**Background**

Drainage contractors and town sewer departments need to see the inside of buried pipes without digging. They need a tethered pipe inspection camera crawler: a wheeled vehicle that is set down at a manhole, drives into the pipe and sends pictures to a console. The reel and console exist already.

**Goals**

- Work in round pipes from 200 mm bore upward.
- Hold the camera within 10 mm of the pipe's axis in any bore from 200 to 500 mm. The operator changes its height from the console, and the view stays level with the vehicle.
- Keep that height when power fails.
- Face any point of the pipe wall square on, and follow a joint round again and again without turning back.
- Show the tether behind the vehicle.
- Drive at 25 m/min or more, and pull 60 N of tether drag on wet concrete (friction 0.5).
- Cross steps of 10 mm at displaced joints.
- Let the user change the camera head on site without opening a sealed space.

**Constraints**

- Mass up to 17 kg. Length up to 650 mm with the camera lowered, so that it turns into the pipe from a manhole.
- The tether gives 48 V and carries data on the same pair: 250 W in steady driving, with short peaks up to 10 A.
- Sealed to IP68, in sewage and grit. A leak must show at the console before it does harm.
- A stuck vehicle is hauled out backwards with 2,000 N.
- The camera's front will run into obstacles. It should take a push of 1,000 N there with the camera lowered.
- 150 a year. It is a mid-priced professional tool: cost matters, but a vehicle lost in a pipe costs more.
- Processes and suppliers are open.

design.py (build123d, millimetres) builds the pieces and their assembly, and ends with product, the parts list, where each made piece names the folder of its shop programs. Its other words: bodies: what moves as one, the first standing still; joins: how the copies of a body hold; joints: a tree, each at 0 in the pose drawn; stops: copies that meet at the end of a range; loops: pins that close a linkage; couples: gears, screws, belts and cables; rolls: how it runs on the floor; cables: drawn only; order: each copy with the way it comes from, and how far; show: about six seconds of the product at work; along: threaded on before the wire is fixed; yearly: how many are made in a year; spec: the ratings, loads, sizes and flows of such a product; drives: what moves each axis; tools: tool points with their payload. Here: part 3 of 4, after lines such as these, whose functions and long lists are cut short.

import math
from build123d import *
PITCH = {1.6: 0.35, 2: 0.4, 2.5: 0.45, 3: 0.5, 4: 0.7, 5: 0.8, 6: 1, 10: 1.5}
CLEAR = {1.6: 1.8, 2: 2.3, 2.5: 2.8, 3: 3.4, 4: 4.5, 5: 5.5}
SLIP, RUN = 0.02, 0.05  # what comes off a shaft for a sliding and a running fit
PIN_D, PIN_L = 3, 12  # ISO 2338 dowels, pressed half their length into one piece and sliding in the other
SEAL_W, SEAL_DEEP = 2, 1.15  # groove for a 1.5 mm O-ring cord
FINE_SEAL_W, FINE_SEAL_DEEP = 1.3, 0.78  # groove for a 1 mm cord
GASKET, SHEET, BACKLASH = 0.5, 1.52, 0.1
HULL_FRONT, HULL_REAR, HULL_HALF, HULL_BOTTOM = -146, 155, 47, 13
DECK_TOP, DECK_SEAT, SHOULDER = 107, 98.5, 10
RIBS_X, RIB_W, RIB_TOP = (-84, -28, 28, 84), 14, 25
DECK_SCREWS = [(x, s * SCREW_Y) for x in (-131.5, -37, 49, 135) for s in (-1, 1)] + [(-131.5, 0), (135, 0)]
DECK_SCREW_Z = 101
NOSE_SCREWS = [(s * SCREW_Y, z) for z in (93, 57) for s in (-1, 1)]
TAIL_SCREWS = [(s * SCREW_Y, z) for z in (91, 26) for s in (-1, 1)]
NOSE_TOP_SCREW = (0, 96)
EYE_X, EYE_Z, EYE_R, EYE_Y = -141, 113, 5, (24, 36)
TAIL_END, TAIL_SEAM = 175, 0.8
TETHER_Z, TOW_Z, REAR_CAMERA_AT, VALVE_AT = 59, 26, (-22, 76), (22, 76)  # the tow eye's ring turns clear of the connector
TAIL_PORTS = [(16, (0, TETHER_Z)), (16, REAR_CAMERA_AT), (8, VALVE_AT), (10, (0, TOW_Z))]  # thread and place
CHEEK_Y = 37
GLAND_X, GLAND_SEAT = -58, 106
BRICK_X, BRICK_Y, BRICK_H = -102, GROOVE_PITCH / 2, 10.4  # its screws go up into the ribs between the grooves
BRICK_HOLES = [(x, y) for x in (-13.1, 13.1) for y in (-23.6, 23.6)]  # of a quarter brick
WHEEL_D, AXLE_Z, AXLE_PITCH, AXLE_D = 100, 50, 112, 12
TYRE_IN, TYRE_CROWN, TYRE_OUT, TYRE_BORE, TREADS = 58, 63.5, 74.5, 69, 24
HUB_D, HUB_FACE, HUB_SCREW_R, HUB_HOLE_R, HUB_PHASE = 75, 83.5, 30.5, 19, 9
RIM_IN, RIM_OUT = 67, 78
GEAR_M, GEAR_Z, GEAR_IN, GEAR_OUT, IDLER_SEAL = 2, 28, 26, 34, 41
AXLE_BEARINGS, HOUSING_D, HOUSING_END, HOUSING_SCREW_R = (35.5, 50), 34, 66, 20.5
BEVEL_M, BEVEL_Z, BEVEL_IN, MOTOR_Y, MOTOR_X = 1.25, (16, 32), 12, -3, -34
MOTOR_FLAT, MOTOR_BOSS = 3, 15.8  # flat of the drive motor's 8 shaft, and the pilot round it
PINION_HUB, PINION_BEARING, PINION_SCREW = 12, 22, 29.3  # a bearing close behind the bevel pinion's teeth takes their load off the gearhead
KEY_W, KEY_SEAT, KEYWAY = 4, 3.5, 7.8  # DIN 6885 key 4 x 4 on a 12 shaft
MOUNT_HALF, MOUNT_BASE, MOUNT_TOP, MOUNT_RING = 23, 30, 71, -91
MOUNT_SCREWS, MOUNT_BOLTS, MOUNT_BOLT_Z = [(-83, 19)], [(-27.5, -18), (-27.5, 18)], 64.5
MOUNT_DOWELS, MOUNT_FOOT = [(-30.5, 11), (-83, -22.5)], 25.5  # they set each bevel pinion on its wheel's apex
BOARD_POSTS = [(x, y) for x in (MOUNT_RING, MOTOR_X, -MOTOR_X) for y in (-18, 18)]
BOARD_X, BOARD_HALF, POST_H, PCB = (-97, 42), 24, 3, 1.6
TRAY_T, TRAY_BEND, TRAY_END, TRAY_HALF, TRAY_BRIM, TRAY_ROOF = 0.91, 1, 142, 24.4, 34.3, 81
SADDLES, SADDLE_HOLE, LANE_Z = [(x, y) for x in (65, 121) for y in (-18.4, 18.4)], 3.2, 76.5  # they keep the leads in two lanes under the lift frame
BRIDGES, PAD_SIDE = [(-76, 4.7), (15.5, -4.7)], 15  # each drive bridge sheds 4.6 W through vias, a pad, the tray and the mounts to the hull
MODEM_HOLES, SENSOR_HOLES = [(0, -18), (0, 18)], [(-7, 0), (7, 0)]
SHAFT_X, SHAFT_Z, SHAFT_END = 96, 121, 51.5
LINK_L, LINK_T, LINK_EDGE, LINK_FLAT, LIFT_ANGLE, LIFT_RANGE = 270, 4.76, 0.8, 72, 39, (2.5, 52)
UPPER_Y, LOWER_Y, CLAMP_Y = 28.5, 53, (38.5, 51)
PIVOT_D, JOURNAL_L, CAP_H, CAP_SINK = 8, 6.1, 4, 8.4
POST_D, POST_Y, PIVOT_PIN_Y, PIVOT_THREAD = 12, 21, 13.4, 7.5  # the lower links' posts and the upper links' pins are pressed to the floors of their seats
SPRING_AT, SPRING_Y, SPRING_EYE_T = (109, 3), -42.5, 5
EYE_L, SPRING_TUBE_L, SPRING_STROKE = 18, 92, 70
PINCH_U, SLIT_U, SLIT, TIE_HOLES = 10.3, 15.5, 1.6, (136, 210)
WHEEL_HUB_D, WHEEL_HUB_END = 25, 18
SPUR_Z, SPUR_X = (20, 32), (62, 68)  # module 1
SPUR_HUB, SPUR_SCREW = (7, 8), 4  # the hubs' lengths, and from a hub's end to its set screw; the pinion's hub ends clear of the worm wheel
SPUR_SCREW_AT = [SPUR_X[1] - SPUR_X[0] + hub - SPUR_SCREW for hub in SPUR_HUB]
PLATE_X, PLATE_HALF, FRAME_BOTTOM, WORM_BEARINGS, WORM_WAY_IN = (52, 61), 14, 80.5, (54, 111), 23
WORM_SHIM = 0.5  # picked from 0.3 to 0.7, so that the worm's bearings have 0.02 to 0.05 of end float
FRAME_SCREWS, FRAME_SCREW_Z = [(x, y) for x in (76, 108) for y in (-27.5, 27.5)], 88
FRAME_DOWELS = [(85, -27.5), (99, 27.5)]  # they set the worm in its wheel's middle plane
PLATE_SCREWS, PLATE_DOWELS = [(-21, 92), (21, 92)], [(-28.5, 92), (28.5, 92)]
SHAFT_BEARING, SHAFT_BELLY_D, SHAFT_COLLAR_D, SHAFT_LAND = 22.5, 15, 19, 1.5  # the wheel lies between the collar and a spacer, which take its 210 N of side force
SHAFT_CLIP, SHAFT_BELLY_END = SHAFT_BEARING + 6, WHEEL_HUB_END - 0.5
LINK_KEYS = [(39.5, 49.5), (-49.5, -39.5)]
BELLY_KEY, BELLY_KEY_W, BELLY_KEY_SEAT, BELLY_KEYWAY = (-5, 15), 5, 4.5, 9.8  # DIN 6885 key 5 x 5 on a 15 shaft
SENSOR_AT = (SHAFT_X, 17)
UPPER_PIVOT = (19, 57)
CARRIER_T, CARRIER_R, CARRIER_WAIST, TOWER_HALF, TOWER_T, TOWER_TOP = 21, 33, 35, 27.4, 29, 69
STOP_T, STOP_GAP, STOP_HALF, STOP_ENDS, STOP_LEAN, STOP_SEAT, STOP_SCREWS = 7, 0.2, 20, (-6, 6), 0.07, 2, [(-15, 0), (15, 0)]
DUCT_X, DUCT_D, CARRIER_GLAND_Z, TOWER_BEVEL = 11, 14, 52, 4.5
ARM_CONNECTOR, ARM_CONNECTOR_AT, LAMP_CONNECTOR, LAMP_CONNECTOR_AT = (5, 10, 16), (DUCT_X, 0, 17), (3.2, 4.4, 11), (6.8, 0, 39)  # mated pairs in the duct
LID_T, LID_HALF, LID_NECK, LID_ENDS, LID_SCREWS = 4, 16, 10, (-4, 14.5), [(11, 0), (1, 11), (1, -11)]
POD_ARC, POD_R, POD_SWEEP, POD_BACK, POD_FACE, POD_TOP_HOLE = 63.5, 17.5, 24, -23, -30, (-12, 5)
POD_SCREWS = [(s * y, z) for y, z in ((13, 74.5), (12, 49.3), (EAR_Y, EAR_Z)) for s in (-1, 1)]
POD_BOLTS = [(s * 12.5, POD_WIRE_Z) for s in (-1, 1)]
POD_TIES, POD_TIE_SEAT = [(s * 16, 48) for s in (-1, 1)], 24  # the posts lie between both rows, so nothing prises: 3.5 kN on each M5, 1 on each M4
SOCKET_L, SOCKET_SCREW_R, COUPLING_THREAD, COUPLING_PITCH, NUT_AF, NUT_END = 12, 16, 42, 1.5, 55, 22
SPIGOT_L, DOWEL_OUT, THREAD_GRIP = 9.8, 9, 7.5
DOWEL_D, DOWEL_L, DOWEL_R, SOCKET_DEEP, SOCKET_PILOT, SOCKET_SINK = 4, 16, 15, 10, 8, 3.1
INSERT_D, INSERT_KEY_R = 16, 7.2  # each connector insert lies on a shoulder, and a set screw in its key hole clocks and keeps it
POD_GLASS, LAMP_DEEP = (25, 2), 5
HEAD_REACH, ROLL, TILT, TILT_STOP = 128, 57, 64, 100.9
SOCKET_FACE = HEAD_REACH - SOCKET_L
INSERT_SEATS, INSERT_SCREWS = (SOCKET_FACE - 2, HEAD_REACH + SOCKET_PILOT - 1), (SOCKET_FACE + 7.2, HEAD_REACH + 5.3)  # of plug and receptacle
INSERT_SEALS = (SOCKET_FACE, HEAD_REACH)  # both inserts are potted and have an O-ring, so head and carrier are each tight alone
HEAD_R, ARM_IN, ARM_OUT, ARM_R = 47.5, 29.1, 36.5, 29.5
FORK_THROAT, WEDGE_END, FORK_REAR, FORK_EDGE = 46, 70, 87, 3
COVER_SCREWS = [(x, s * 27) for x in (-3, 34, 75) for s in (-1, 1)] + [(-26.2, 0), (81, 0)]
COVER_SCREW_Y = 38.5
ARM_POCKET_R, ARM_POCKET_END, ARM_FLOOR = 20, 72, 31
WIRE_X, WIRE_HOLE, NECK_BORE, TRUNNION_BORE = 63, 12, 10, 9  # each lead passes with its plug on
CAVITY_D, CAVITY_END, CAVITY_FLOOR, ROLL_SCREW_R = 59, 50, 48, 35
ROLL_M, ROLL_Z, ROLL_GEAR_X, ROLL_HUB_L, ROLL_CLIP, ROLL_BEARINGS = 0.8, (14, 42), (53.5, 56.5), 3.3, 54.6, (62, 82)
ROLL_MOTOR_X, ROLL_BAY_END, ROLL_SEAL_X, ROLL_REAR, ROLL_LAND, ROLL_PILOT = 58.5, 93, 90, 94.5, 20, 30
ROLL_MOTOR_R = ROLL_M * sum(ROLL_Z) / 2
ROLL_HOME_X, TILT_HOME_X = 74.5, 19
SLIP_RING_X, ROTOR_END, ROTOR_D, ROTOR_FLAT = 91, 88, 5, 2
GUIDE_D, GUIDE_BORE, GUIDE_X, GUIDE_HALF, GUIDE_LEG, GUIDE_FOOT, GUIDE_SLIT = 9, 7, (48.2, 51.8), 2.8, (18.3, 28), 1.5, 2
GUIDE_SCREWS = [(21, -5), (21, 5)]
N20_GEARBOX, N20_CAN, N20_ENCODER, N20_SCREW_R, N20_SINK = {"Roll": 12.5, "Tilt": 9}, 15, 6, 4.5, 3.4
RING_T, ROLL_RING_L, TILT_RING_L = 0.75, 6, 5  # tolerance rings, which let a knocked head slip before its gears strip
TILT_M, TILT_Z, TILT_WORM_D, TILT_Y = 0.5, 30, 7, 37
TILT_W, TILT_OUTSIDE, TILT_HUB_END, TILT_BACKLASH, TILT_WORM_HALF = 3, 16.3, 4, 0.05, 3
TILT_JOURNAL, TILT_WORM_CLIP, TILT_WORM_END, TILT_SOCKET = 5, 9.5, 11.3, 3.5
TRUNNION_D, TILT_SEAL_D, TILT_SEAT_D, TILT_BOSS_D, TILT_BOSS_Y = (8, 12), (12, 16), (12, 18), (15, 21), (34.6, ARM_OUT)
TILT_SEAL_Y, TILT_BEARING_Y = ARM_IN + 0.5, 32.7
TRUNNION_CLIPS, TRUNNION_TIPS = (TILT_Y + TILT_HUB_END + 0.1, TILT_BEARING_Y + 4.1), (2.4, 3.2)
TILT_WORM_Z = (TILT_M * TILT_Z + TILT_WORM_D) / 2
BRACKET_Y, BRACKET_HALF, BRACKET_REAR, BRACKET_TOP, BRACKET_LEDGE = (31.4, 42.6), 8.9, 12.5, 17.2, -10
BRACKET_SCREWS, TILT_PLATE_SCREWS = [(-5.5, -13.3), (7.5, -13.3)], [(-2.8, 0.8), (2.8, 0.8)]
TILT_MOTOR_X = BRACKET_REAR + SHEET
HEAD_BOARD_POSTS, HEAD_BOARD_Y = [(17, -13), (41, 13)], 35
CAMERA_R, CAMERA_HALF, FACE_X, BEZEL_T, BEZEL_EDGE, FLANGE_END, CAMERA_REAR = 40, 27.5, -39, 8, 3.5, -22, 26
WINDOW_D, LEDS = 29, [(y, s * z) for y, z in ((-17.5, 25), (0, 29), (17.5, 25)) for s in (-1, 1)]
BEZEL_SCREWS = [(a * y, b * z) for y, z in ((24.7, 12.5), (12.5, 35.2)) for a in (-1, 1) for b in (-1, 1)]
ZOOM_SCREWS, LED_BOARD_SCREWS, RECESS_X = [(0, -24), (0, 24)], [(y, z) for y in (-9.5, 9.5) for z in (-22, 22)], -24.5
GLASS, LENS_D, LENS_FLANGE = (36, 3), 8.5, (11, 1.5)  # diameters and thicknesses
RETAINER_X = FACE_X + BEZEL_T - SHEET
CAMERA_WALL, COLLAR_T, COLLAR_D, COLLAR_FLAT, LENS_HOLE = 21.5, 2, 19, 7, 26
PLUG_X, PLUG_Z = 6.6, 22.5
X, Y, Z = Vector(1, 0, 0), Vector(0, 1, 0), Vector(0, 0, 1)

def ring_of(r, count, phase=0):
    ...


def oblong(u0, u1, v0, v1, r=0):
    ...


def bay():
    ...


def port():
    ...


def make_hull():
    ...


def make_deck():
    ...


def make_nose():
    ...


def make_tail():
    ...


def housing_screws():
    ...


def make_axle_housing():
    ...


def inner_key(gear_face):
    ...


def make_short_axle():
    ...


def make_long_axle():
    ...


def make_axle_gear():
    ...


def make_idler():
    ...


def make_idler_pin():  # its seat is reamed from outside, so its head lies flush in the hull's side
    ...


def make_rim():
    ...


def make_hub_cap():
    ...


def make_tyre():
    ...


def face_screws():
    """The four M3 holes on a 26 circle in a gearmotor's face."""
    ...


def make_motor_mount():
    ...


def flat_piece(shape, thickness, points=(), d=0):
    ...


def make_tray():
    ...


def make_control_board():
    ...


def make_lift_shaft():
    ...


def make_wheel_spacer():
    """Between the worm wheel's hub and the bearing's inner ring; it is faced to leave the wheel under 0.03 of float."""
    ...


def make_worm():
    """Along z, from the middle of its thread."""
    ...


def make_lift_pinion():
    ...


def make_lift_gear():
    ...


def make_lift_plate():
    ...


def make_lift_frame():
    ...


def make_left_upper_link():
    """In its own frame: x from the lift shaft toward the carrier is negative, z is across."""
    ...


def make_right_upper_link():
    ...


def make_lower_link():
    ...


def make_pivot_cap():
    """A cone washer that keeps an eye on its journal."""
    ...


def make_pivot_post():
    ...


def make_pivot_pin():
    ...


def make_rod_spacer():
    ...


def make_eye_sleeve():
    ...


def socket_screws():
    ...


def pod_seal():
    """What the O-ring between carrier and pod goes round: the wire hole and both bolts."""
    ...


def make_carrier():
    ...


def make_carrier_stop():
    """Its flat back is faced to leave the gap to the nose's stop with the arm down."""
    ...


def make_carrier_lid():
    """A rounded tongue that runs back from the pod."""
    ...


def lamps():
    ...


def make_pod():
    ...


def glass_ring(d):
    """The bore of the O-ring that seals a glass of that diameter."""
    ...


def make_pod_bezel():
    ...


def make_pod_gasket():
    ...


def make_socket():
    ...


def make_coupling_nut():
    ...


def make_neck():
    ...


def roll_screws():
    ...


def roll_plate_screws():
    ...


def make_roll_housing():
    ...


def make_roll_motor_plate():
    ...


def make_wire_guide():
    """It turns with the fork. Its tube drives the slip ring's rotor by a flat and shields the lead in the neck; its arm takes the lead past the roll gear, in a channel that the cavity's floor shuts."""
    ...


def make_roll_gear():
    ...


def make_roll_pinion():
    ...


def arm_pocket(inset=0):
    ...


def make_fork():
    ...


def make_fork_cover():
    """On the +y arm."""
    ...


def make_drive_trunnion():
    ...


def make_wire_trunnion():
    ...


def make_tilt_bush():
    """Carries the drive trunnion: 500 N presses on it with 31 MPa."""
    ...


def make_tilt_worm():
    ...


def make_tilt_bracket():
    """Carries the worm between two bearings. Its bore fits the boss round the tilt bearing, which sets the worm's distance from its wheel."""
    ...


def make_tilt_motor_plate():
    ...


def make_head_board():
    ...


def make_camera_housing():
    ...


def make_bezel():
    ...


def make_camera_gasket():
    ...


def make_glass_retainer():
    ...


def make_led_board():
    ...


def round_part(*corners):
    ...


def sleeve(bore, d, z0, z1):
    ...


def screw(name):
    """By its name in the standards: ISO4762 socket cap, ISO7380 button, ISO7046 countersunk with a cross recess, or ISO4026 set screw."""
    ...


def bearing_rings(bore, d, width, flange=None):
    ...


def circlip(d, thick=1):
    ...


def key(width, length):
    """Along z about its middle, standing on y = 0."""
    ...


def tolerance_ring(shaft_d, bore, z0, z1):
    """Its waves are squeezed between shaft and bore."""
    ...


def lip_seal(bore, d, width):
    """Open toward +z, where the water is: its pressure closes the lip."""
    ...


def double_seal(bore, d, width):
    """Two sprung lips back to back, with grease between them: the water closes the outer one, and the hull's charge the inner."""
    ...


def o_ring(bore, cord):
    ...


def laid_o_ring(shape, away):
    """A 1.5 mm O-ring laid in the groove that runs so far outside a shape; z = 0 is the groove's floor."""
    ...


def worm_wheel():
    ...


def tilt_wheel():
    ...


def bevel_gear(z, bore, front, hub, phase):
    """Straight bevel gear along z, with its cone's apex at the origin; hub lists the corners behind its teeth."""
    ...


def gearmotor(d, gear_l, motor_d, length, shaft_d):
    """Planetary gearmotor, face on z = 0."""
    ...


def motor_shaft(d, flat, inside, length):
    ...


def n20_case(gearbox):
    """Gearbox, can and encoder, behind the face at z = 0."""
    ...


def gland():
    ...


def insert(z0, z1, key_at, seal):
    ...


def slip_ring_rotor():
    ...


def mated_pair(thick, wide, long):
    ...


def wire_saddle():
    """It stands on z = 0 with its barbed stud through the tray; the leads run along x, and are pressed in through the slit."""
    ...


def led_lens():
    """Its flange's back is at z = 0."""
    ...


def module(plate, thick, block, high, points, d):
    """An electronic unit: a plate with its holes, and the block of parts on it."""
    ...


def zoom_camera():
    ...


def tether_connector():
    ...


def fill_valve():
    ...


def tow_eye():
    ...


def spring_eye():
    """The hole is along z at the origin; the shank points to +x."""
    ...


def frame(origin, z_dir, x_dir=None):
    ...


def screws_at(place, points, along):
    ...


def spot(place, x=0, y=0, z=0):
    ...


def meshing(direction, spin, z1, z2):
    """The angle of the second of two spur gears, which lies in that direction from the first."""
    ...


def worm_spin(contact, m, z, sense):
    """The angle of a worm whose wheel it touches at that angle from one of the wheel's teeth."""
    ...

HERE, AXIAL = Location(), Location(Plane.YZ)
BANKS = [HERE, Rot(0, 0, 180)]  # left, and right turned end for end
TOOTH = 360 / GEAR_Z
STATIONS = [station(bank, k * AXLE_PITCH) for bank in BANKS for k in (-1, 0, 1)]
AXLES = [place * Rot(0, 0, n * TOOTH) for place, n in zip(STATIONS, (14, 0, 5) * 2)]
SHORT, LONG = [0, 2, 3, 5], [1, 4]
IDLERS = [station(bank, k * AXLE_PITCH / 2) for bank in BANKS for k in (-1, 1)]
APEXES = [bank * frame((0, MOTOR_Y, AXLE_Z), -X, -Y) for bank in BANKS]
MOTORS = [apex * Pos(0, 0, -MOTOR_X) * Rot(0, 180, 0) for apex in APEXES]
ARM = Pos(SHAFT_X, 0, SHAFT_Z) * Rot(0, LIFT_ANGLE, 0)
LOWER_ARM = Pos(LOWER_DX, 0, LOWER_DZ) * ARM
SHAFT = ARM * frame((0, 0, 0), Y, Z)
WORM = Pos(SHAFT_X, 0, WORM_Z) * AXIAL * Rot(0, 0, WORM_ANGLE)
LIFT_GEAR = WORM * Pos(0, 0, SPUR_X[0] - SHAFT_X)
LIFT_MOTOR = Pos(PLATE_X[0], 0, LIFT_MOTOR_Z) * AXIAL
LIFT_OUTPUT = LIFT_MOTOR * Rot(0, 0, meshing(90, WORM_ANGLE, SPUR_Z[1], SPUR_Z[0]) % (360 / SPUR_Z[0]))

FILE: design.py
LIFT_PINION = LIFT_OUTPUT * Pos(0, 0, SPUR_X[0] - PLATE_X[0])
LOWER_PIVOTS = [LOWER_ARM * Pos(u, 0, 0) * frame((0, 0, 0), s * Y, X) for u in (0, -LINK_L) for s in (-1, 1)]
UPPER_PIVOTS = [ARM * frame((-LINK_L, 0, 0), s * Y, X) for s in (-1, 1)]
ROD_PIVOT = ARM * frame((-SPRING_AT[0], 0, SPRING_AT[1]), -Y, X)
EYE_PIVOT = frame((EYE_X, 0, EYE_Z), -Y, X)
CAPS = [p * Pos(0, 0, LOWER_Y + 5) for p in LOWER_PIVOTS] + [p * Pos(0, 0, UPPER_Y + 5) for p in UPPER_PIVOTS] + [ROD_PIVOT * Pos(0, 0, -SPRING_Y + SPRING_EYE_T / 2 + 0.1)]
SPRING_FOOT, SPRING_HEAD = spot(EYE_PIVOT, z=-SPRING_Y), spot(ROD_PIVOT, z=-SPRING_Y)
SPRING_WAY = (SPRING_HEAD - SPRING_FOOT).normalized()
SPRING_EYES = [frame(SPRING_FOOT, -Y, SPRING_WAY), frame(SPRING_HEAD, -Y, -SPRING_WAY)]

CARRIER = Pos(spot(ARM, -LINK_L) - Vector(UPPER_PIVOT[0], 0, UPPER_PIVOT[1]))
LID = CARRIER * Pos(DUCT_X, 0, TOWER_TOP)
NECK = CARRIER * Pos(-HEAD_REACH, 0, 0) * AXIAL
FORK = CARRIER * Pos(-HEAD_REACH, 0, 0) * Rot(ROLL, 0, 0)
ROLL_UNIT = FORK * AXIAL
ROLL_MOTOR = ROLL_UNIT * Pos(0, ROLL_MOTOR_R, ROLL_MOTOR_X) * Rot(0, 180, 0)
ROLL_PINION = ROLL_UNIT * Pos(0, ROLL_MOTOR_R, 0) * Rot(0, 0, meshing(90, -ROLL, ROLL_Z[1], ROLL_Z[0]) % (360 / ROLL_Z[0]))
CAMERA = FORK * Rot(0, TILT, 0)
OPTICS = CAMERA * AXIAL
ARMS = [FORK * frame((0, 0, 0), s * Y, X) for s in (-1, 1)]
TRUNNIONS = [CAMERA * frame((0, 0, 0), s * Y, X) for s in (-1, 1)]
TILT_WHEEL = TRUNNIONS[0] * Pos(0, 0, TILT_Y)
TILT_WORM = FORK * Pos(0, -TILT_Y, TILT_WORM_Z) * AXIAL * Rot(0, 0, -90 + worm_spin(90 + TILT, TILT_M, TILT_Z, -1))
TILT_PLATE = FORK * Pos(BRACKET_REAR, -TILT_Y, 0) * AXIAL
TILT_WORM_ENDS = [TILT_WORM * Rot(0, a, 0) for a in (180, 0)]
TILT_MOTOR = FORK * frame((TILT_MOTOR_X, -TILT_Y, TILT_WORM_Z), -X, Z)
POD_GLASSES = [CARRIER * frame((POD_BACK - GASKET, y, z), -X) for y, z in lamps()]
WINDOW = OPTICS * frame((0, 0, RETAINER_X), -Z)
LENSES = [OPTICS * Pos(y, z, RETAINER_X) for y, z in LEDS]
TRAY_FLOOR = MOUNT_TOP + TRAY_T
BOARD_Z = TRAY_FLOOR + POST_H
GLANDS = [Pos(GLAND_X, 0, GLAND_SEAT), CARRIER * frame((TOWER_T, 0, CARRIER_GLAND_Z), X, Y)]

# All screws are stainless, class A4-80, and go in with medium thread-locker; gears, seals and the coupling's thread are greased.
SCREWS = {"Housing screw": "ISO4762 M3x10", "Hub screw": "ISO4762 M3x8", "Mount screw": "ISO4762 M4x10", "Motor screw": "ISO4762 M3x8", "Board screw": "ISO7380 M3x10", "Deck screw": "ISO4762 M3x8",
          "Nose screw": "ISO4762 M3x16", "Nose top screw": "ISO7380 M3x8", "Tail screw": "ISO4762 M4x20", "Converter screw": "ISO4762 M3x14", "Frame screw": "ISO4762 M4x16", "Set screw": "ISO4026 M4x5",
          "Pinch screw": "ISO4762 M4x12", "Long pivot screw": "ISO7046 M4x20", "Pivot screw": "ISO7046 M4x10", "Eye screw": "ISO7380 M5x16", "Pod bolt": "ISO4762 M4x12", "Socket screw": "ISO4762 M3x16",
          "Bezel screw": "ISO4762 M2.5x8", "Cover screw": "ISO4762 M2.5x6", "Small screw": "ISO4762 M2x6", "Head board screw": "ISO4762 M2x5", "Head motor screw": "ISO4762 M1.6x3",
          "Small set screw": "ISO4026 M2x3", "Fill plug": "ISO7380 M4x6", "Mount bolt": "ISO4762 M4x45", "Drive motor screw": "ISO7380 M3x16", "Pinion set screw": "ISO4026 M3x3", "Modem screw": "ISO7380 M3x8",
          "Pod tie bolt": "ISO4762 M5x35", "Roll motor screw": "ISO7046 M1.6x3", "Stop screw": "ISO4762 M3x8"}
# The lift worm's thrust is 1.2 kN at the peak, and 2.2 kN if the crawler is picked up by its arm; each of its bearings, set face to face, bears 3.5 kN of it at rest.
# The tilt worm's is 67 N as the tolerance ring slips; each of its bearings bears 84.
# A push on the head puts 1 kN of thrust on the rear roll bearing, which bears over 2 at rest. The pair is set back to back, and the roll gear is faced to leave it 0.02 to 0.05 of end float.
BEARINGS = {"Axle": ("BEARING 6001", 12, 28, 8), "Pinion": ("BEARING 6801", 12, 21, 5), "Worm": ("angular-contact ball bearing 708 AC 8x22x7, 25 degrees", 8, 22, 7), "Lift": ("BEARING 6901", 12, 24, 6),
            "Roll": ("angular-contact ball bearing 71802 AC 15x24x5, 25 degrees", 15, 24, 5), "Wire": ("ball bearing 6701 12x18x4", 12, 18, 4),
            "Tilt worm": ("flanged ball bearing MF95ZZ 5x9x3", 5, 9, 3, 10.2)}
SEATS = {"Axle": [p * Pos(0, 0, z) for p in STATIONS for z in AXLE_BEARINGS], "Worm": [WORM * Pos(0, 0, x - SHAFT_X) for x in WORM_BEARINGS],
         "Lift": [ARM * frame((0, s * SHAFT_BEARING, 0), s * Y) for s in (-1, 1)], "Roll": [NECK * Pos(0, 0, x) for x in ROLL_BEARINGS], "Pinion": [p * Pos(0, 0, PINION_BEARING) for p in APEXES],
         "Wire": [ARMS[1] * Pos(0, 0, TILT_BEARING_Y)], "Tilt worm": [p * Pos(0, 0, TILT_WORM_CLIP - 3) for p in TILT_WORM_ENDS]}
SHAFT_ENDS = [ARM * frame((0, 0, 0), s * Y, X) for s in (-1, 1)]


def grub(place, seat, z, length=5):
    """A set screw whose tip bears at y = seat."""
    return place * frame((0, seat + length, z), Y)


if __name__ == "__main__":
    fastener = {name: screw(size) for name, size in SCREWS.items()}
    inner, outer = ({name: bearing_rings(*row[1:])[k] for name, row in BEARINGS.items()} for k in (0, 1))
    dowel = round_part((0, 0), (PIN_D, 0, 0.3), (PIN_D, PIN_L, 0.3), (0, PIN_L))
    put = lambda shape, places: [place * shape for place in places]
    lifted = lambda places, z: [place * Pos(0, 0, z) for place in places]
    assembly = Compound(children=[
        HERE * make_hull(),  # Hull-1
        HERE * make_deck(),  # Deck-1
        HERE * make_nose(),  # Nose-1
        HERE * make_tail(),  # Tail-1
        Pos(0, 0, DECK_SEAT - SEAL_DEEP) * laid_o_ring(bay(), 1),  # Deck O-ring-1
        *put(laid_o_ring(port(), 0.8), [Pos(HULL_FRONT - SEAL_DEEP, 0, 0) * AXIAL, Pos(HULL_REAR + SEAL_DEEP, 0, 0) * Rot(0, 0, 180) * AXIAL]),  # End O-ring
        *put(fastener["Deck screw"], screws_at(HERE, [(x, y, DECK_SCREW_Z) for x, y in DECK_SCREWS], -Z)),  # Deck screw
        *put(fastener["Nose screw"], screws_at(HERE, [(HULL_FRONT - 10, y, z) for y, z in NOSE_SCREWS], X)),  # Nose screw
        *put(fastener["Nose top screw"], screws_at(HERE, [(HULL_FRONT - 2, *NOSE_TOP_SCREW)], X)),  # Nose top screw
        *put(fastener["Tail screw"], screws_at(HERE, [(HULL_REAR + 12, y, z) for y, z in TAIL_SCREWS], -X)),  # Tail screw
        Pos(TAIL_END, 0, TETHER_Z) * AXIAL * tether_connector(),  # Tether connector-1
        Pos(TAIL_END, *REAR_CAMERA_AT) * AXIAL * round_part((0, -18), (16, -18), (16, 0), (22, 0), (22, 4, 0.8), (12, 4), (10, 3), (0, 3)),  # Rear camera-1
        Pos(TAIL_END, *VALVE_AT) * AXIAL * fill_valve(),  # Fill valve-1
        Pos(TAIL_END, 0, TOW_Z) * AXIAL * tow_eye(),  # Tow eye-1
        *put(o_ring(16, 1.5), [Pos(TAIL_END - SEAL_DEEP + 0.75, *at) * AXIAL for _, at in TAIL_PORTS[:2]]),  # Connector O-ring
        Pos(TAIL_END - SEAL_DEEP + 0.75, *VALVE_AT) * AXIAL * o_ring(8, 1.5),  # Valve O-ring-1
        Pos(TAIL_END - SEAL_DEEP + 0.75, 0, TOW_Z) * AXIAL * o_ring(10, 1.5),  # Eye O-ring-1
        *put(gland(), GLANDS),  # Gland
        *put(o_ring(16, 1), lifted(GLANDS, 0.5 - FINE_SEAL_DEEP)),  # Gland O-ring

        *put(make_axle_housing(), STATIONS),  # Axle housing
        *put(o_ring(HOUSING_D - 2.34, 1.5), lifted(STATIONS, 43.8 + SEAL_W / 2)),  # Housing O-ring
        *put(fastener["Housing screw"], [p * Pos(u, v, 51) for p in STATIONS for u, v in housing_screws()]),  # Housing screw
        *put(inner["Axle"], SEATS["Axle"]),  # Axle bearing inner
        *put(outer["Axle"], SEATS["Axle"]),  # Axle bearing outer
        *put(double_seal(15, 28, 7), lifted(STATIONS, HOUSING_END - 7)),  # Axle seal
        *put(make_short_axle(), [AXLES[k] for k in SHORT]),  # Short axle
        *put(make_long_axle(), [AXLES[k] for k in LONG]),  # Long axle
        *put(make_axle_gear(), AXLES),  # Axle gear
        *put(key(KEY_W, 8), [AXLES[k] * Pos(0, KEY_SEAT, sum(inner_key(GEAR_IN)) / 2) for k in SHORT]),  # Key
        *put(key(KEY_W, 20), [AXLES[k] * Pos(0, KEY_SEAT, sum(inner_key(BEVEL_IN)) / 2) for k in LONG]),  # Long key
        *put(circlip(12), lifted(AXLES, RIM_OUT) + [p * Pos(0, 0, (BEVEL_IN if k in LONG else GEAR_IN) - 1) for k, p in enumerate(AXLES)] + lifted(SHAFT_ENDS, SHAFT_CLIP)
             + lifted(TRUNNIONS[1:], TRUNNION_CLIPS[1])),  # Circlip
        *put(make_idler_pin(), IDLERS),  # Idler pin
        *put(o_ring(12 - 2 * SEAL_DEEP, 1.5), lifted(IDLERS, IDLER_SEAL + SEAL_W / 2)),  # Idler O-ring
        *put(make_idler(), [p * Rot(0, 0, TOOTH / 2) for p in IDLERS]),  # Idler
        *put(sleeve(10, 12.03, GEAR_IN, GEAR_OUT), IDLERS),  # Idler bush
        *put(circlip(10), lifted(IDLERS, GEAR_IN - 1.1)),  # Idler circlip
        *put(make_rim(), AXLES),  # Rim
        *put(make_tyre(), AXLES),  # Tyre
        *put(make_hub_cap(), AXLES),  # Hub cap
        *put(fastener["Hub screw"], [p * Pos(u, v, TYRE_OUT + 2) for p in AXLES for u, v in ring_of(HUB_SCREW_R, 5, HUB_PHASE + 36)]),  # Hub screw

        *put(bevel_gear(BEVEL_Z[1], AXLE_D + SLIP, BEVEL_IN + MOTOR_Y, [(22, GEAR_IN + MOTOR_Y)], 0), [AXLES[k] * Pos(0, 0, -MOTOR_Y) for k in LONG]),  # Bevel wheel
        *put(bevel_gear(BEVEL_Z[0], 8 + SLIP, 14.4, [(14.5, PINION_BEARING), (PINION_HUB, PINION_BEARING), (PINION_HUB, 31.7)], 180 / BEVEL_Z[0]), APEXES),  # Bevel pinion
        *put(inner["Pinion"], SEATS["Pinion"]),  # Pinion bearing inner
        *put(outer["Pinion"], SEATS["Pinion"]),  # Pinion bearing outer
        *put(fastener["Pinion set screw"], [grub(p, MOTOR_FLAT, PINION_SCREW, 3) for p in APEXES]),  # Pinion set screw
        *put(make_motor_mount(), BANKS),  # Motor mount
        *put(fastener["Mount screw"], [b * Pos(x, y, MOUNT_BASE) for b in BANKS for x, y in MOUNT_SCREWS]),  # Mount screw
        *put(fastener["Mount bolt"], [b * Pos(x, y, MOUNT_BOLT_Z) for b in BANKS for x, y in MOUNT_BOLTS]),  # Mount bolt
        *put(dowel, [b * Pos(x, y, RIB_TOP - PIN_L / 2) for b in BANKS for x, y in MOUNT_DOWELS]),  # Mount dowel
        *put(gearmotor(36, 38, 35, 106, 8), MOTORS),  # Drive motor
        *put(motor_shaft(8, MOTOR_FLAT, 10, 19), MOTORS),  # Drive motor shaft
        *put(fastener["Drive motor screw"], [p * Pos(u, v, -MOTOR_X - PINION_BEARING) for p in MOTORS for u, v in face_screws()]),  # Drive motor screw
        *put(fastener["Motor screw"], [LIFT_MOTOR * Pos(u, v, 4) for u, v in face_screws()]),  # Motor screw
        *put(fastener["Set screw"], [grub(LIFT_PINION, 2.5, SPUR_SCREW_AT[0]), grub(LIFT_GEAR, 3.5, SPUR_SCREW_AT[1])]),  # Set screw

        Pos(0, 0, MOUNT_TOP) * make_tray(),  # Tray-1
        *put(wire_saddle(), [Pos(x, y, TRAY_FLOOR) for x, y in SADDLES]),  # Wire saddle
        *put(sleeve(3.2, 6, 0, POST_H), [Pos(x, y, TRAY_FLOOR) for x, y in BOARD_POSTS]),  # Standoff
        *put(flat_piece(oblong(-PAD_SIDE / 2, PAD_SIDE / 2, -PAD_SIDE / 2, PAD_SIDE / 2), POST_H + 0.5), [Pos(x, y, TRAY_FLOOR) for x, y in BRIDGES]),  # Thermal pad
        Pos(0, 0, BOARD_Z) * make_control_board(),  # Control board-1
        Pos(-MOUNT_RING, 0, TRAY_FLOOR) * module(oblong(-15, 25, -23, 23, 2), PCB, oblong(-12, 22, -13, 13) + oblong(-12, -5, 0, 17), 8, MODEM_HOLES, 3.2),  # Modem-1
        *put(fastener["Board screw"], [Pos(x, y, BOARD_Z + PCB) for x, y in BOARD_POSTS]),  # Board screw
        *put(fastener["Modem screw"], [Pos(-MOUNT_RING + u, v, TRAY_FLOOR + PCB) for u, v in MODEM_HOLES]),  # Modem screw
        frame((BRICK_X, BRICK_Y, DECK_SEAT), -Z, X) * module(oblong(-18.4, 18.4, -29, 29, 2), BRICK_H, oblong(-10, 10, -10, 10), BRICK_H, BRICK_HOLES, 3.2),  # Converter-1
        *put(fastener["Converter screw"], screws_at(HERE, [(BRICK_X + u, BRICK_Y + v, DECK_SEAT - BRICK_H) for u, v in BRICK_HOLES], Z)),  # Converter screw

        SHAFT * make_lift_shaft(),  # Lift shaft-1
        *put(key(KEY_W, 10), [SHAFT * Pos(0, KEY_SEAT, sum(ends) / 2) for ends in LINK_KEYS]),  # Link key
        SHAFT * Pos(0, BELLY_KEY_SEAT, sum(BELLY_KEY) / 2) * key(BELLY_KEY_W, 20),  # Worm wheel key-1
        SHAFT * worm_wheel(),  # Worm wheel-1
        SHAFT * make_wheel_spacer(),  # Wheel spacer-1
        SHAFT * sleeve(WHEEL_HUB_D + 0.04, 30, WHEEL_HUB_END - 4, WHEEL_HUB_END),  # Ring magnet-1
        *put(inner["Lift"], SEATS["Lift"]),  # Lift bearing inner
        *put(outer["Lift"], SEATS["Lift"]),  # Lift bearing outer
        *put(double_seal(12, 24, 7), lifted(SHAFT_ENDS, CHEEK_Y - 7.2)),  # Lift seal
        HERE * make_lift_frame(),  # Lift frame-1
        HERE * make_lift_plate(),  # Lift plate-1
        *put(fastener["Frame screw"], screws_at(HERE, [(x, y, FRAME_SCREW_Z) for x, y in FRAME_SCREWS], Z) + screws_at(HERE, [(PLATE_X[0], y, z) for y, z in PLATE_SCREWS], X)),  # Frame screw
        *put(dowel, [Pos(PLATE_X[1] - PIN_L / 2, y, z) * AXIAL for y, z in PLATE_DOWELS]),  # Plate dowel
        *put(dowel, [Pos(x, y, DECK_SEAT - PIN_L / 2) for x, y in FRAME_DOWELS]),  # Frame dowel
        WORM * make_worm(),  # Worm-1
        *put(inner["Worm"], SEATS["Worm"]),  # Worm bearing inner
        *put(outer["Worm"], SEATS["Worm"]),  # Worm bearing outer
        LIFT_GEAR * make_lift_gear(),  # Lift gear-1
        LIFT_GEAR * Pos(0, 0, SPUR_X[1] - SPUR_X[0] + SPUR_HUB[1]) * sleeve(8.1, 14, 0, WORM_SHIM),  # Worm shim-1
        LIFT_PINION * make_lift_pinion(),  # Lift pinion-1
        LIFT_MOTOR * gearmotor(32, 36, 30, 78, 6),  # Lift motor-1
        LIFT_OUTPUT * motor_shaft(6, 2.5, 10, 22),  # Lift motor shaft-1
        Pos(*SENSOR_AT, DECK_SEAT) * module(oblong(-10, 10, -3, 3, 1), 1.5, oblong(-4, 4, -3, 3), 6.5, SENSOR_HOLES, CLEAR[2]),  # Lift sensor-1
        ARM * make_left_upper_link(),  # Left upper link-1
        ARM * make_right_upper_link(),  # Right upper link-1
        *put(fastener["Pinch screw"], [ARM * Pos(-PINCH_U, s * sum(CLAMP_Y) / 2, 6) for s in (-1, 1)]),  # Pinch screw
        *put(make_lower_link(), [LOWER_ARM * frame((0, y, 0), -Y, X) for y in (-LOWER_Y, LOWER_Y + LINK_T)]),  # Lower link
        *put(round_part((8, -1), (14, -1), (14, 0), (10.03, 0), (10.03, 4.9), (8, 4.9)), lifted(LOWER_PIVOTS, LOWER_Y) + lifted(UPPER_PIVOTS, UPPER_Y)),  # Pivot bush
        *put(make_pivot_post(), lifted(LOWER_PIVOTS, POST_Y)),  # Pivot post
        *put(make_pivot_pin(), lifted(UPPER_PIVOTS, PIVOT_PIN_Y)),  # Pivot pin
        *put(make_pivot_cap(), CAPS),  # Pivot cap
        *put(fastener["Long pivot screw"], lifted(CAPS[6:], CAP_H)),  # Long pivot screw
        *put(fastener["Pivot screw"], lifted(CAPS[:6], CAP_H)),  # Pivot screw
        ROD_PIVOT * Pos(0, 0, UPPER_Y + LINK_T) * make_rod_spacer(),  # Rod spacer-1
        EYE_PIVOT * Pos(0, 0, EYE_Y[1]) * make_eye_sleeve(),  # Eye sleeve-1
        EYE_PIVOT * Pos(0, 0, -SPRING_Y + SPRING_EYE_T / 2 + 0.1) * fastener["Eye screw"],  # Eye screw-1
        *put(spring_eye(), SPRING_EYES),  # Spring eye
        SPRING_EYES[0] * Pos(EYE_L, 0, 0) * AXIAL * round_part((0, -7), (6, -7), (6, 0), (15, 0, 1.5), (15, 70), (14, 71), (15, 72), (15, SPRING_TUBE_L, 1.2), (6.1, SPRING_TUBE_L), (6.1, 2), (0, 2)),  # Gas spring tube-1
        SPRING_EYES[1] * Pos(EYE_L, 0, 0) * AXIAL * sleeve(0, 6, -7, SPRING_TUBE_L - 4),  # Gas spring rod-1

        CARRIER * make_carrier(),  # Carrier-1
        CARRIER * make_carrier_stop(),  # Carrier stop-1
        *put(fastener["Stop screw"], screws_at(CARRIER, [(CARRIER_T + STOP_SEAT, y, z) for y, z in STOP_SCREWS], -X)),  # Stop screw
        LID * make_carrier_lid(),  # Carrier lid-1
        LID * Pos(0, 0, 0.75 - SEAL_DEEP) * o_ring(DUCT_D, 1.5),  # Lid O-ring-1
        CARRIER * make_pod(),  # Pod-1
        CARRIER * Pos(SEAL_DEEP, 0, 0) * Rot(0, 0, 180) * AXIAL * laid_o_ring(pod_seal(), 0.2),  # Pod O-ring-1
        *put(fastener["Pod bolt"], screws_at(CARRIER, [(-5, y, z) for y, z in POD_BOLTS], X)),  # Pod bolt
        *put(fastener["Pod tie bolt"], screws_at(CARRIER, [(POD_TIE_SEAT, y, z) for y, z in POD_TIES], -X)),  # Pod tie bolt
        CARRIER * Pos(ARM_CONNECTOR_AT) * mated_pair(*ARM_CONNECTOR),  # Arm connector-1
        CARRIER * Pos(LAMP_CONNECTOR_AT) * mated_pair(*LAMP_CONNECTOR),  # Lamp connector-1
        *put(round_part((0, 0), (20, 0), (20, LAMP_DEEP + 0.3), (18, LAMP_DEEP + 0.3), (6, 1.5), (4, 1.5), (3, 2.7), (0, 3)), lifted(POD_GLASSES, -GASKET - LAMP_DEEP)),  # Pod lamp
        *put(sleeve(0, POD_GLASS[0], 0, POD_GLASS[1]), POD_GLASSES),  # Pod glass
        *put(o_ring(glass_ring(POD_GLASS[0]), 1.5), lifted(POD_GLASSES, POD_GLASS[1] + SEAL_DEEP - 0.75)),  # Pod glass O-ring
        CARRIER * Pos(POD_BACK - GASKET, 0, 0) * AXIAL * make_pod_gasket(),  # Pod gasket-1
        CARRIER * make_pod_bezel(),  # Pod bezel-1
        NECK * make_socket(),  # Socket-1
        *put(fastener["Socket screw"], screws_at(NECK, [(u, v, SOCKET_FACE + SOCKET_SINK) for u, v in socket_screws()], Z)),  # Socket screw
        NECK * Pos(0, 0, HEAD_REACH + 1.3 + SEAL_W / 2) * o_ring(21.65, 1.5),  # Socket O-ring-1
        NECK * insert(SOCKET_FACE + SOCKET_DEEP, INSERT_SEATS[1], INSERT_SCREWS[1], INSERT_SEALS[1]),  # Coupling receptacle-1
        NECK * insert(INSERT_SEATS[0], SOCKET_FACE + SOCKET_DEEP, INSERT_SCREWS[0], INSERT_SEALS[0]),  # Coupling plug-1
        *put(o_ring(INSERT_D - 2 * SEAL_DEEP, 1.5), [NECK * Pos(0, 0, x + SEAL_W / 2) for x in INSERT_SEALS]),  # Insert O-ring
        NECK * Rot(0, 0, 30) * make_coupling_nut(),  # Coupling nut-1
        NECK * make_neck(),  # Neck-1
        NECK * Pos(0, DOWEL_R, SOCKET_FACE + DOWEL_OUT - DOWEL_L) * sleeve(0, DOWEL_D, 0, DOWEL_L),  # Coupling dowel-1
        NECK * Pos(0, 0, SOCKET_FACE + 2.5 + SEAL_W / 2) * o_ring(19.65, 1.5),  # Coupling O-ring-1
        ROLL_UNIT * Pos(0, 0, ROLL_SEAL_X) * lip_seal(ROLL_LAND - 0.2, 26, 4),  # Roll seal-1
        NECK * round_part((5.1, SLIP_RING_X), (12.5, SLIP_RING_X), (12.5, 105), (0, 105), (0, 100), (7.1, 100), (7.1, 96), (5.1, 96)),  # Slip ring-1
        ROLL_UNIT * slip_ring_rotor(),  # Slip ring rotor-1
        ROLL_UNIT * make_wire_guide(),  # Wire guide-1
        NECK * sleeve(9, 12, 105, INSERT_SEATS[0] + 0.5),  # Slip ring spacer-1
        NECK * make_roll_gear(),  # Roll gear-1
        NECK * tolerance_ring(15, 15 + 2 * RING_T, ROLL_CLIP, ROLL_CLIP + ROLL_RING_L),  # Roll tolerance ring-1
        NECK * frame((5.8, 0, ROLL_HOME_X), X) * sleeve(0, 3, 0, 1.5),  # Home magnet-1
        ROLL_UNIT * frame((9, 0, ROLL_HOME_X), X) * sleeve(0, 3, 0, 8),  # Home switch-1
        NECK * Pos(0, 0, ROLL_CLIP - 1) * circlip(15),  # Roll circlip-1
        *put(inner["Roll"], SEATS["Roll"]),  # Roll bearing inner
        *put(outer["Roll"], SEATS["Roll"]),  # Roll bearing outer
        ROLL_UNIT * make_roll_housing(),  # Roll housing-1
        ROLL_UNIT * Pos(0, 0, FORK_REAR - SEAL_DEEP + 0.75) * o_ring(CAVITY_D + 2.5, 1.5),  # Fork O-ring-1
        ROLL_UNIT * Pos(0, 0, ROLL_MOTOR_X - SHEET) * make_roll_motor_plate(),  # Roll motor plate-1
        ROLL_MOTOR * n20_case(N20_GEARBOX["Roll"]),  # Roll motor-1
        ROLL_PINION * Pos(0, 0, ROLL_MOTOR_X) * Rot(0, 180, 0) * motor_shaft(3, 1, 5, 10),  # Roll motor shaft-1
        ROLL_PINION * make_roll_pinion(),  # Roll pinion-1
        FORK * make_fork(),  # Fork-1
        *put(make_fork_cover(), [FORK * Rot(180, 0, 0), FORK]),  # Fork cover
        *put(laid_o_ring(arm_pocket(), 1.2), lifted(ARMS, ARM_OUT - SEAL_DEEP)),  # Cover O-ring
        *put(fastener["Cover screw"], [p * Pos(x, z, COVER_SCREW_Y) for p in ARMS for x, z in COVER_SCREWS] + [ROLL_UNIT * Pos(u, v, FORK_REAR + 2) for u, v in roll_screws()]
             + [ARMS[0] * Pos(x, z, COVER_SCREW_Y) for x, z in BRACKET_SCREWS]),  # Cover screw
        ARMS[0] * Pos(0, 0, TILT_BEARING_Y) * make_tilt_bush(),  # Tilt bush-1
        *put(inner["Wire"], SEATS["Wire"]),  # Wire bearing inner
        *put(outer["Wire"], SEATS["Wire"]),  # Wire bearing outer
        ARMS[0] * Pos(0, 0, TILT_SEAL_Y + 3) * Rot(0, 180, 0) * lip_seal(TRUNNION_D[0] - 0.2, TILT_SEAL_D[0], 3),  # Drive trunnion seal-1
        ARMS[1] * Pos(0, 0, TILT_SEAL_Y + 3) * Rot(0, 180, 0) * lip_seal(TRUNNION_D[1] - 0.2, TILT_SEAL_D[1], 3),  # Wire trunnion seal-1
        TRUNNIONS[0] * make_drive_trunnion(),  # Drive trunnion-1
        TRUNNIONS[1] * make_wire_trunnion(),  # Wire trunnion-1
        TRUNNIONS[1] * Pos(0, 0, CAMERA_WALL - COLLAR_T) * round_part((8, -0.5), (11, -0.5), (11, 0), (TRUNNION_BORE - RUN, 0), (TRUNNION_BORE - RUN, 4), (8, 4)),  # Trunnion bush-1
        *put(round_part((10.5, -2.5), (WIRE_HOLE - RUN, -2.5), (WIRE_HOLE - RUN, 0), (14, 0), (14, 0.5), (10.5, 0.5)), [p * Pos(WIRE_X, 0, ARM_FLOOR) for p in ARMS]),  # Wire bush
        TRUNNIONS[0] * Pos(0, 0, CAMERA_HALF - SEAL_W + 0.75) * o_ring(TRUNNION_D[0] - 0.2, 1.5),  # Trunnion O-ring-1
        TRUNNIONS[1] * Pos(0, 0, CAMERA_HALF - SEAL_W + 0.75) * o_ring(TRUNNION_D[1] - 0.2, 1.5),  # Wire trunnion O-ring-1
        TRUNNIONS[0] * sleeve(TRUNNION_D[0] + 0.1, 15, CAMERA_HALF, ARM_IN - 0.1),  # Thrust washer-1
        TRUNNIONS[1] * sleeve(TRUNNION_D[1] + 0.1, 18, CAMERA_HALF, ARM_IN - 0.1),  # Wire thrust washer-1
        TRUNNIONS[0] * Pos(0, 0, TRUNNION_CLIPS[0]) * circlip(8, 0.8),  # Trunnion circlip-1
        TILT_WHEEL * tilt_wheel(),  # Tilt wheel-1
        TILT_WHEEL * tolerance_ring(8 - SLIP, 8 + 2 * RING_T, TILT_HUB_END - TILT_RING_L, TILT_HUB_END),  # Tilt tolerance ring-1
        TILT_WORM * make_tilt_worm(),  # Tilt worm-1
        *put(inner["Tilt worm"], SEATS["Tilt worm"]),  # Tilt worm bearing inner
        *put(outer["Tilt worm"], SEATS["Tilt worm"]),  # Tilt worm bearing outer
        *put(circlip(TILT_JOURNAL, 0.6), lifted(TILT_WORM_ENDS, TILT_WORM_CLIP)),  # Tilt worm circlip
        FORK * make_tilt_bracket(),  # Tilt bracket-1
        TILT_PLATE * make_tilt_motor_plate(),  # Tilt motor plate-1
        TILT_MOTOR * n20_case(N20_GEARBOX["Tilt"]),  # Tilt motor-1
        TILT_WORM * Pos(0, 0, TILT_MOTOR_X) * Rot(0, 180, 0) * motor_shaft(3, 1, 5, 10),  # Tilt motor shaft-1
        *put(fastener["Roll motor screw"], [ROLL_MOTOR * Pos(s * N20_SCREW_R, 0, SHEET) for s in (-1, 1)]),  # Roll motor screw
        *put(fastener["Head motor screw"], [TILT_MOTOR * Pos(s * N20_SCREW_R, 0, SHEET) for s in (-1, 1)]),  # Head motor screw
        *put(fastener["Small set screw"], [grub(ROLL_PINION, 1, ROLL_GEAR_X[0] - ROLL_HUB_L / 2, 3)] + [grub(NECK * Rot(0, 0, -90), INSERT_KEY_R, z, 3) for z in INSERT_SCREWS]),  # Small set screw
        ARMS[1] * Pos(0, 0, HEAD_BOARD_Y) * make_head_board(),  # Head board-1
        CAMERA * make_camera_housing(),  # Camera housing-1
        CAMERA * frame((TILT_HOME_X, CAMERA_HALF - 3.3, 0), Y) * sleeve(0, 6, 0, 3),  # Tilt home magnet-1
        CAMERA * Pos(PLUG_X, 0, PLUG_Z) * fastener["Fill plug"],  # Fill plug-1
        CAMERA * Pos(PLUG_X, 0, PLUG_Z - FINE_SEAL_DEEP + 0.5) * o_ring(4, 1),  # Plug O-ring-1
        OPTICS * zoom_camera(),  # Zoom camera-1
        OPTICS * Pos(0, 0, FACE_X + BEZEL_T) * make_camera_gasket(),  # Camera gasket-1
        OPTICS * make_bezel(),  # Bezel-1
        WINDOW * sleeve(0, GLASS[0], 0, GLASS[1]),  # Window-1
        WINDOW * Pos(0, 0, GLASS[1] + SEAL_DEEP - 0.75) * o_ring(glass_ring(GLASS[0]), 1.5),  # Window O-ring-1
        *put(led_lens(), LENSES),  # LED lens
        *put(o_ring(LENS_D, 1), lifted(LENSES, 0.5 - LENS_FLANGE[1] - FINE_SEAL_DEEP)),  # Lens O-ring
        OPTICS * Pos(0, 0, RETAINER_X) * make_glass_retainer(),  # Glass retainer-1
        CAMERA * frame((FACE_X + BEZEL_T + PCB, 0, 0), -X, -Y) * make_led_board(),  # LED board-1
        *put(fastener["Bezel screw"], screws_at(CARRIER, [(POD_FACE + 2.8, y, z) for y, z in POD_SCREWS], X) + screws_at(OPTICS, [(y, z, FACE_X + 4.5) for y, z in BEZEL_SCREWS], Z)),  # Bezel screw
        *put(fastener["Small screw"], [Pos(SENSOR_AT[0] + u, SENSOR_AT[1], DECK_SEAT + 1.5) for u, _ in SENSOR_HOLES] + [LID * Pos(u, v, 2) for u, v in LID_SCREWS] + screws_at(ROLL_UNIT, [(u, v, ROLL_MOTOR_X - SHEET) for u, v in roll_plate_screws()], Z)
             + screws_at(OPTICS, [(y, z, RECESS_X - 1.5) for y, z in ZOOM_SCREWS], Z) + [OPTICS * Pos(y, z, FACE_X + BEZEL_T + PCB) for y, z in LED_BOARD_SCREWS]
             + screws_at(ROLL_UNIT, [(u, v, ROLL_MOTOR_X - SHEET - GUIDE_FOOT) for u, v in GUIDE_SCREWS], Z)),  # Small screw
        *put(fastener["Head board screw"], [ARMS[1] * Pos(x, -z, HEAD_BOARD_Y + PCB) for x, z in HEAD_BOARD_POSTS] + [TILT_PLATE * Pos(u, v, SHEET) for u, v in TILT_PLATE_SCREWS]),  # Head board screw
    ])


# ---------------------------------------------------------------- product

def made(material, finish, *names):
    return {name: {"folder": name.lower().replace(" ", "_"), "material": material, "finish": finish} for name in names}


def bought(name, finish, material=None, grams=None, **more):
    return {"bought": name, "finish": finish, **({"material": material} if material else {}), **({"grams": grams} if grams else {}), **more}


def thread(male, d, start, end, pitch=None):
    return {"male": male, "d": d, "pitch": pitch or PITCH[d], "from": start, "to": end}


def rubber(name):
    return bought(name, "black rubber", "rubber NBR")


STEEL, ALUMINIUM = "stainless steel", "aluminium"
MOTOR_HOLES = [thread(False, 3, [u, v, 0], [u, v, -6]) for u, v in face_screws()]
N20_HOLES = [thread(False, 1.6, [s * N20_SCREW_R, 0, 0], [s * N20_SCREW_R, 0, -2.2]) for s in (-1, 1)]
DRIVE_MOTOR = "DC gear motor 24 V 90 W, 36 mm, planetary 35:1, 208 rpm 3.3 N m, with encoder"
LIFT_GEARMOTOR = "DC gear motor 24 V 12 W, 32 mm, planetary 100:1, 56 rpm 1.2 N m"
ROLL_GEARMOTOR, TILT_GEARMOTOR = "N20 gear motor 12 V 1.5 W, 1000:1, 25 rpm 0.2 N m, stall 0.9, with encoder", "N20 gear motor 12 V 1.5 W, 210:1, 150 rpm 0.045 N m, stall 0.24, with encoder"
GAS_SPRING, SLIP_RING = f"gas spring 6/15, 80 N, stroke {SPRING_STROKE}", "capsule slip ring 12.5 mm, 8 ways 2 A, flatted rotor"
PIECES = {
    **made("aluminium 6061-T6", ALUMINIUM, "Hull", "Deck", "Nose", "Tail", "Axle housing", "Rim", "Motor mount", "Lift frame", "Lift plate", "Carrier", "Carrier lid", "Carrier stop", "Pod", "Pod bezel", "Roll housing",
           "Fork", "Fork cover", "Tilt bracket", "Camera housing", "Bezel"),
    **made("stainless steel 304", STEEL, "Left upper link", "Right upper link", "Lower link", "Roll motor plate", "Tilt motor plate"),
    **made("stainless steel 420", STEEL, "Short axle", "Long axle", "Pivot post", "Pivot pin"),
    **made("stainless steel 303", STEEL, "Idler pin", "Hub cap", "Lift shaft", "Wheel spacer", "Pivot cap", "Eye sleeve", "Socket", "Coupling nut", "Neck", "Drive trunnion", "Wire trunnion", "Roll pinion"),
    **made("alloy steel 42CrMo4", "blackened steel", "Axle gear", "Idler", "Worm", "Lift gear", "Lift pinion"),
    **made("case-hardening steel 16MnCr5", "blackened steel", "Tilt worm"),
    **made("PA12", "white plastic", "Wire guide"),
    **made("brass C360", "brass", "Roll gear", "Rod spacer", "Tilt bush"),
    **made("rubber NR", "black rubber", "Tyre"),
    **made("rubber NBR", "black rubber", "Pod gasket", "Camera gasket"),
    **made("aluminium 5052-H32", ALUMINIUM, "Tray", "Glass retainer"),
    **made("FR4", "green plastic", "Control board", "Head board"), **made("FR4", "white plastic", "LED board"),
    **{name: bought(size, STEEL) for name, size in SCREWS.items()},
    **{f"{name} bearing {ring}": bought(row[0], "steel") for name, row in BEARINGS.items() for ring in ("inner", "outer")},
    **{name: bought(f"stainless circlip DIN 471 {size}", STEEL, "stainless spring steel 301", flexible=True)
       for name, size in (("Circlip", "12x1"), ("Idler circlip", "10x1"), ("Roll circlip", "15x1"), ("Trunnion circlip", "8x0.8"), ("Tilt worm circlip", "5x0.6"))},
    "Link key": bought("stainless parallel key DIN 6885 A 4x4x10", STEEL, "stainless steel 316"),
    **{name: bought(f"parallel key DIN 6885 A {size}", "steel", "steel C45") for name, size in (("Key", "4x4x8"), ("Long key", "4x4x20"), ("Worm wheel key", "5x5x20"))},
    **{f"{name} tolerance ring": bought(f"stainless tolerance ring {size}", STEEL, "stainless spring steel 301") for name, size in (("Roll", "15x6, slips at 0.7 N m"), ("Tilt", "8x5, slips at 0.5 N m"))},

    **{name: rubber(f"NBR O-ring {size}") for name, size in (("Deck O-ring", "202x1.5"), ("End O-ring", "88x1.5"), ("Housing O-ring", "31x1.5"), ("Lid O-ring", "14x1.5"), ("Pod O-ring", "24x1.5"), ("Socket O-ring", "21x1.5"),
                                                             ("Coupling O-ring", "19x1.5"), ("Fork O-ring", "61x1.5"), ("Cover O-ring", "80x1.5"), ("Trunnion O-ring", "7.5x1.5"), ("Wire trunnion O-ring", "11.5x1.5"),
                                                             ("Window O-ring", "32x1.5"), ("Pod glass O-ring", "21x1.5"), ("Lens O-ring", "8.5x1"), ("Insert O-ring", "13.5x1.5"),
                                                             ("Connector O-ring", "16x1.5"), ("Valve O-ring", "8x1.5"), ("Eye O-ring", "10x1.5"), ("Idler O-ring", "9.5x1.5"), ("Gland O-ring", "16x1"), ("Plug O-ring", "4x1"))},
    **{name: rubber(f"rotary shaft lip seal {size} NBR, type DC, two sprung lips back to back") for name, size in (("Axle seal", "15x28x7"), ("Lift seal", "12x24x7"))},
    **{name: rubber(f"rotary shaft lip seal {size} NBR") for name, size in (("Roll seal", "20x26x4"), ("Drive trunnion seal", "8x12x3"), ("Wire trunnion seal", "12x16x3"))},
    "Slip ring spacer": bought("silicone tube 9x12, 9.5 long", "white rubber", "silicone"),
    "Thermal pad": bought("self-adhesive thermal gap pad 15x15x3.5, 6 W/m K", "grey rubber", "silicone"),
    "Worm wheel": bought("throated worm wheel CuSn12Ni, module 1.5, 24 teeth, for a single-start worm of 18, keyed bore 15", "bronze", "phosphor bronze"),
    "Tilt wheel": bought("throated worm wheel CuSn12Ni, module 0.5, 30 teeth, for a single-start worm of 7, bore 8 stepped to 9.5", "bronze", "phosphor bronze"),
    "Worm shim": bought("shim washer DIN 988 8x14x0.5", "steel", "spring steel"),
    "Idler bush": bought("wrapped bronze bush 10x12x8", "bronze", "phosphor bronze"),
    "Pivot bush": bought("flanged PTFE-lined bronze bush 8x10x6, flange 14x1, for 250 MPa at rest", "bronze", "phosphor bronze"),
    **{name: bought(f"polymer thrust washer {size}", "grey plastic", "acetal (POM)") for name, size in (("Thrust washer", "8x15x1.5"), ("Wire thrust washer", "12x18x1.5"))},
    **{name: bought(f"ISO2338 {PIN_D}x{PIN_L}", STEEL) for name in ("Plate dowel", "Frame dowel", "Mount dowel")}, "Coupling dowel": bought("ISO2338 4x16", STEEL),
    "Wire saddle": bought("snap-in nylon wire saddle clip 8x3.6, for a 3.2 hole", "white plastic", "PA6"),
    "Arm connector": bought("keyed in-line plug and socket DF11, 2 x 4 ways 2 A", "black plastic", grams=1),
    "Lamp connector": bought("keyed in-line plug and socket PicoBlade, 2 ways 1 A", "white plastic", grams=0.2),
    "Wire bush": bought("nylon cable bush 10.5x12, flange 14", "black plastic", "PA6"),
    "Trunnion bush": bought("nylon cable bush 8x9, flange 11", "black plastic", "PA6"),
    "Gland": bought("GLAND M16", "nickel"),
    "Standoff": bought("brass spacer 3.2x6x3", "brass", "brass C360"),
    "Bevel wheel": bought("hardened bevel gear, module 1.25, 32 teeth, keyed bore 12", "blackened steel", "steel C45"),
    "Bevel pinion": bought("hardened bevel pinion, module 1.25, 16 teeth, D-bore 8, ground hub 12", "blackened steel", "steel C45", threads=[thread(False, 3, [0, PINION_HUB / 2, PINION_SCREW], [0, MOTOR_FLAT, PINION_SCREW])]),
    "Drive motor": bought(DRIVE_MOTOR, "black paint", grams=560, threads=MOTOR_HOLES), "Drive motor shaft": bought(DRIVE_MOTOR, "steel", grams=11),
    "Lift motor": bought(LIFT_GEARMOTOR, "steel", grams=290, threads=MOTOR_HOLES), "Lift motor shaft": bought(LIFT_GEARMOTOR, "steel", grams=7),
    "Roll motor": bought(ROLL_GEARMOTOR, "brass", grams=13, threads=N20_HOLES), "Roll motor shaft": bought(ROLL_GEARMOTOR, "steel", grams=0.7),
    "Tilt motor": bought(TILT_GEARMOTOR, "brass", grams=11.5, threads=N20_HOLES), "Tilt motor shaft": bought(TILT_GEARMOTOR, "steel", grams=0.7),
    "Gas spring tube": bought(GAS_SPRING, "black paint", grams=55, threads=[thread(True, 6, [0, 0, 0], [0, 0, -7])]),
    "Gas spring rod": bought(GAS_SPRING, "chrome", grams=20, threads=[thread(True, 6, [0, 0, 0], [0, 0, -7])]),
    "Spring eye": bought("stainless eye end M6, bore 8", STEEL, "stainless steel 304", threads=[thread(False, 6, [EYE_L, 0, 0], [EYE_L - 8, 0, 0])]),
    "Tether connector": bought("sealed bulkhead connector M16, 6 pins, 60 V 10 A, IP68", STEEL, grams=30, threads=[thread(True, 16, [0, 0, 0], [0, 0, -10], 1)]),
    "Rear camera": bought("sealed rear camera M16 with LEDs, 12 V 1.5 W, IP68", "black plastic", grams=20, threads=[thread(True, 16, [0, 0, 0], [0, 0, -18], 1)]),
    "Fill valve": bought("tank valve M8x1 with cap and seal", "brass", "brass C360", threads=[thread(True, 8, [0, 0, 0], [0, 0, -8], 1)]),
    "Tow eye": bought("stainless eye bolt DIN 580 M10", STEEL, "stainless steel 316", threads=[thread(True, 10, [0, 0, 0], [0, 0, -17])]),
    "Converter": bought("quarter-brick DC/DC converter 48 V to 24 V 500 W, with fuse and keyed plugs", "black plastic", grams=85),
    "Modem": bought("power-line modem and video encoder module 12 V 3 W", "blue plastic", grams=25),
    "Lift sensor": bought("Hall angle sensor 5 V", "black plastic", grams=2), "Ring magnet": bought("diametric ring magnet 30x25x4", "nickel", grams=6.5),
    "Home switch": bought("Hall switch 5 V, barrel 3x8", "black plastic", grams=0.5), "Home magnet": bought("MAGNET 3x1.5", "nickel"), "Tilt home magnet": bought("MAGNET 6x3", "nickel"),
    "Pod lamp": bought("LED spot module 20 mm with reflector and driver, 12 V 3 W", "chrome", grams=5),
    "Pod glass": bought("toughened glass disc 25x2", "clear", "glass"), "Window": bought("blue-coated toughened glass disc 36x3", "#2b2a6e glass", "glass"),
    "LED lens": bought("LED lens 8.5 mm with 11 mm flange, 60 degrees", "#f3efd2 plastic", "acrylic"),
    "Zoom camera": bought("1080p block camera, 10x zoom, 12 V 3 W", "#1c1c4a plastic", grams=95),
    **{f"Coupling {name}": bought(f"keyed circular connector insert 16 mm, 8 {contacts} 3 A, potted, gas-tight and IP68 unmated", "black plastic", grams=5) for name, contacts in (("receptacle", "sockets"), ("plug", "pins"))},
    "Slip ring": bought(SLIP_RING, "black plastic", grams=6), "Slip ring rotor": bought(SLIP_RING, "black plastic", grams=1),
}
PIECES["Socket"]["threads"] = [thread(True, COUPLING_THREAD, [0, 0, SOCKET_FACE], [0, 0, HEAD_REACH - 2.5], COUPLING_PITCH)]
PIECES["Coupling nut"]["threads"] = [thread(False, COUPLING_THREAD, [0, 0, SOCKET_FACE + THREAD_GRIP], [0, 0, SOCKET_FACE - 1], COUPLING_PITCH)]
for name, d, length in (("Long pivot screw", 4, 20), ("Pivot screw", 4, 10), ("Roll motor screw", 1.6, 3)):
    PIECES[name] = bought(f"countersunk screw with cross recess {SCREWS[name]}", STEEL, "stainless steel 316", threads=[thread(True, d, [0, 0, -0.75 * d], [0, 0, -length])])


def copies(name, *numbers):
    return [f"{name}-{k}" for group in numbers or [1] for k in (group if isinstance(group, range) else [group])]


def singles(*names):
    return [f"{name}-1" for name in names]


def rings(name, *numbers):
    return copies(f"{name} bearing inner", *numbers) + copies(f"{name} bearing outer", *numbers)


def upto(first, count):
    return range(first, first + count)


def step(names, *moves):
    """The copies come in along these moves, which are listed from their place outward."""
    return {"put": names, "path": list(moves)} if len(moves) > 1 else {"put": names, "from": moves[0].normalized(), "travel": moves[0].length} if moves else {"put": names}


def unit(name, steps, *moves):
    return [{"group": name, "steps": steps}, step([f"@{name}"], *moves)]


def hinge(name, on, moves, at, axis, **more):
    return {"name": name, "type": "hinge", "on": on, "moves": moves, "at": at, "axis": axis, **more}


def couple(follows, drive, ratio, *between):
    return {"follows": follows, "drive": drive, "ratio": ratio, "between": between}


WHEELS = ["left front wheel", "left drive", "left rear wheel", "right rear wheel", "right drive", "right front wheel"]
IDLER_NAMES = ["left front idler", "left rear idler", "right rear idler", "right front idler"]
SIDES = ["left", "right"]
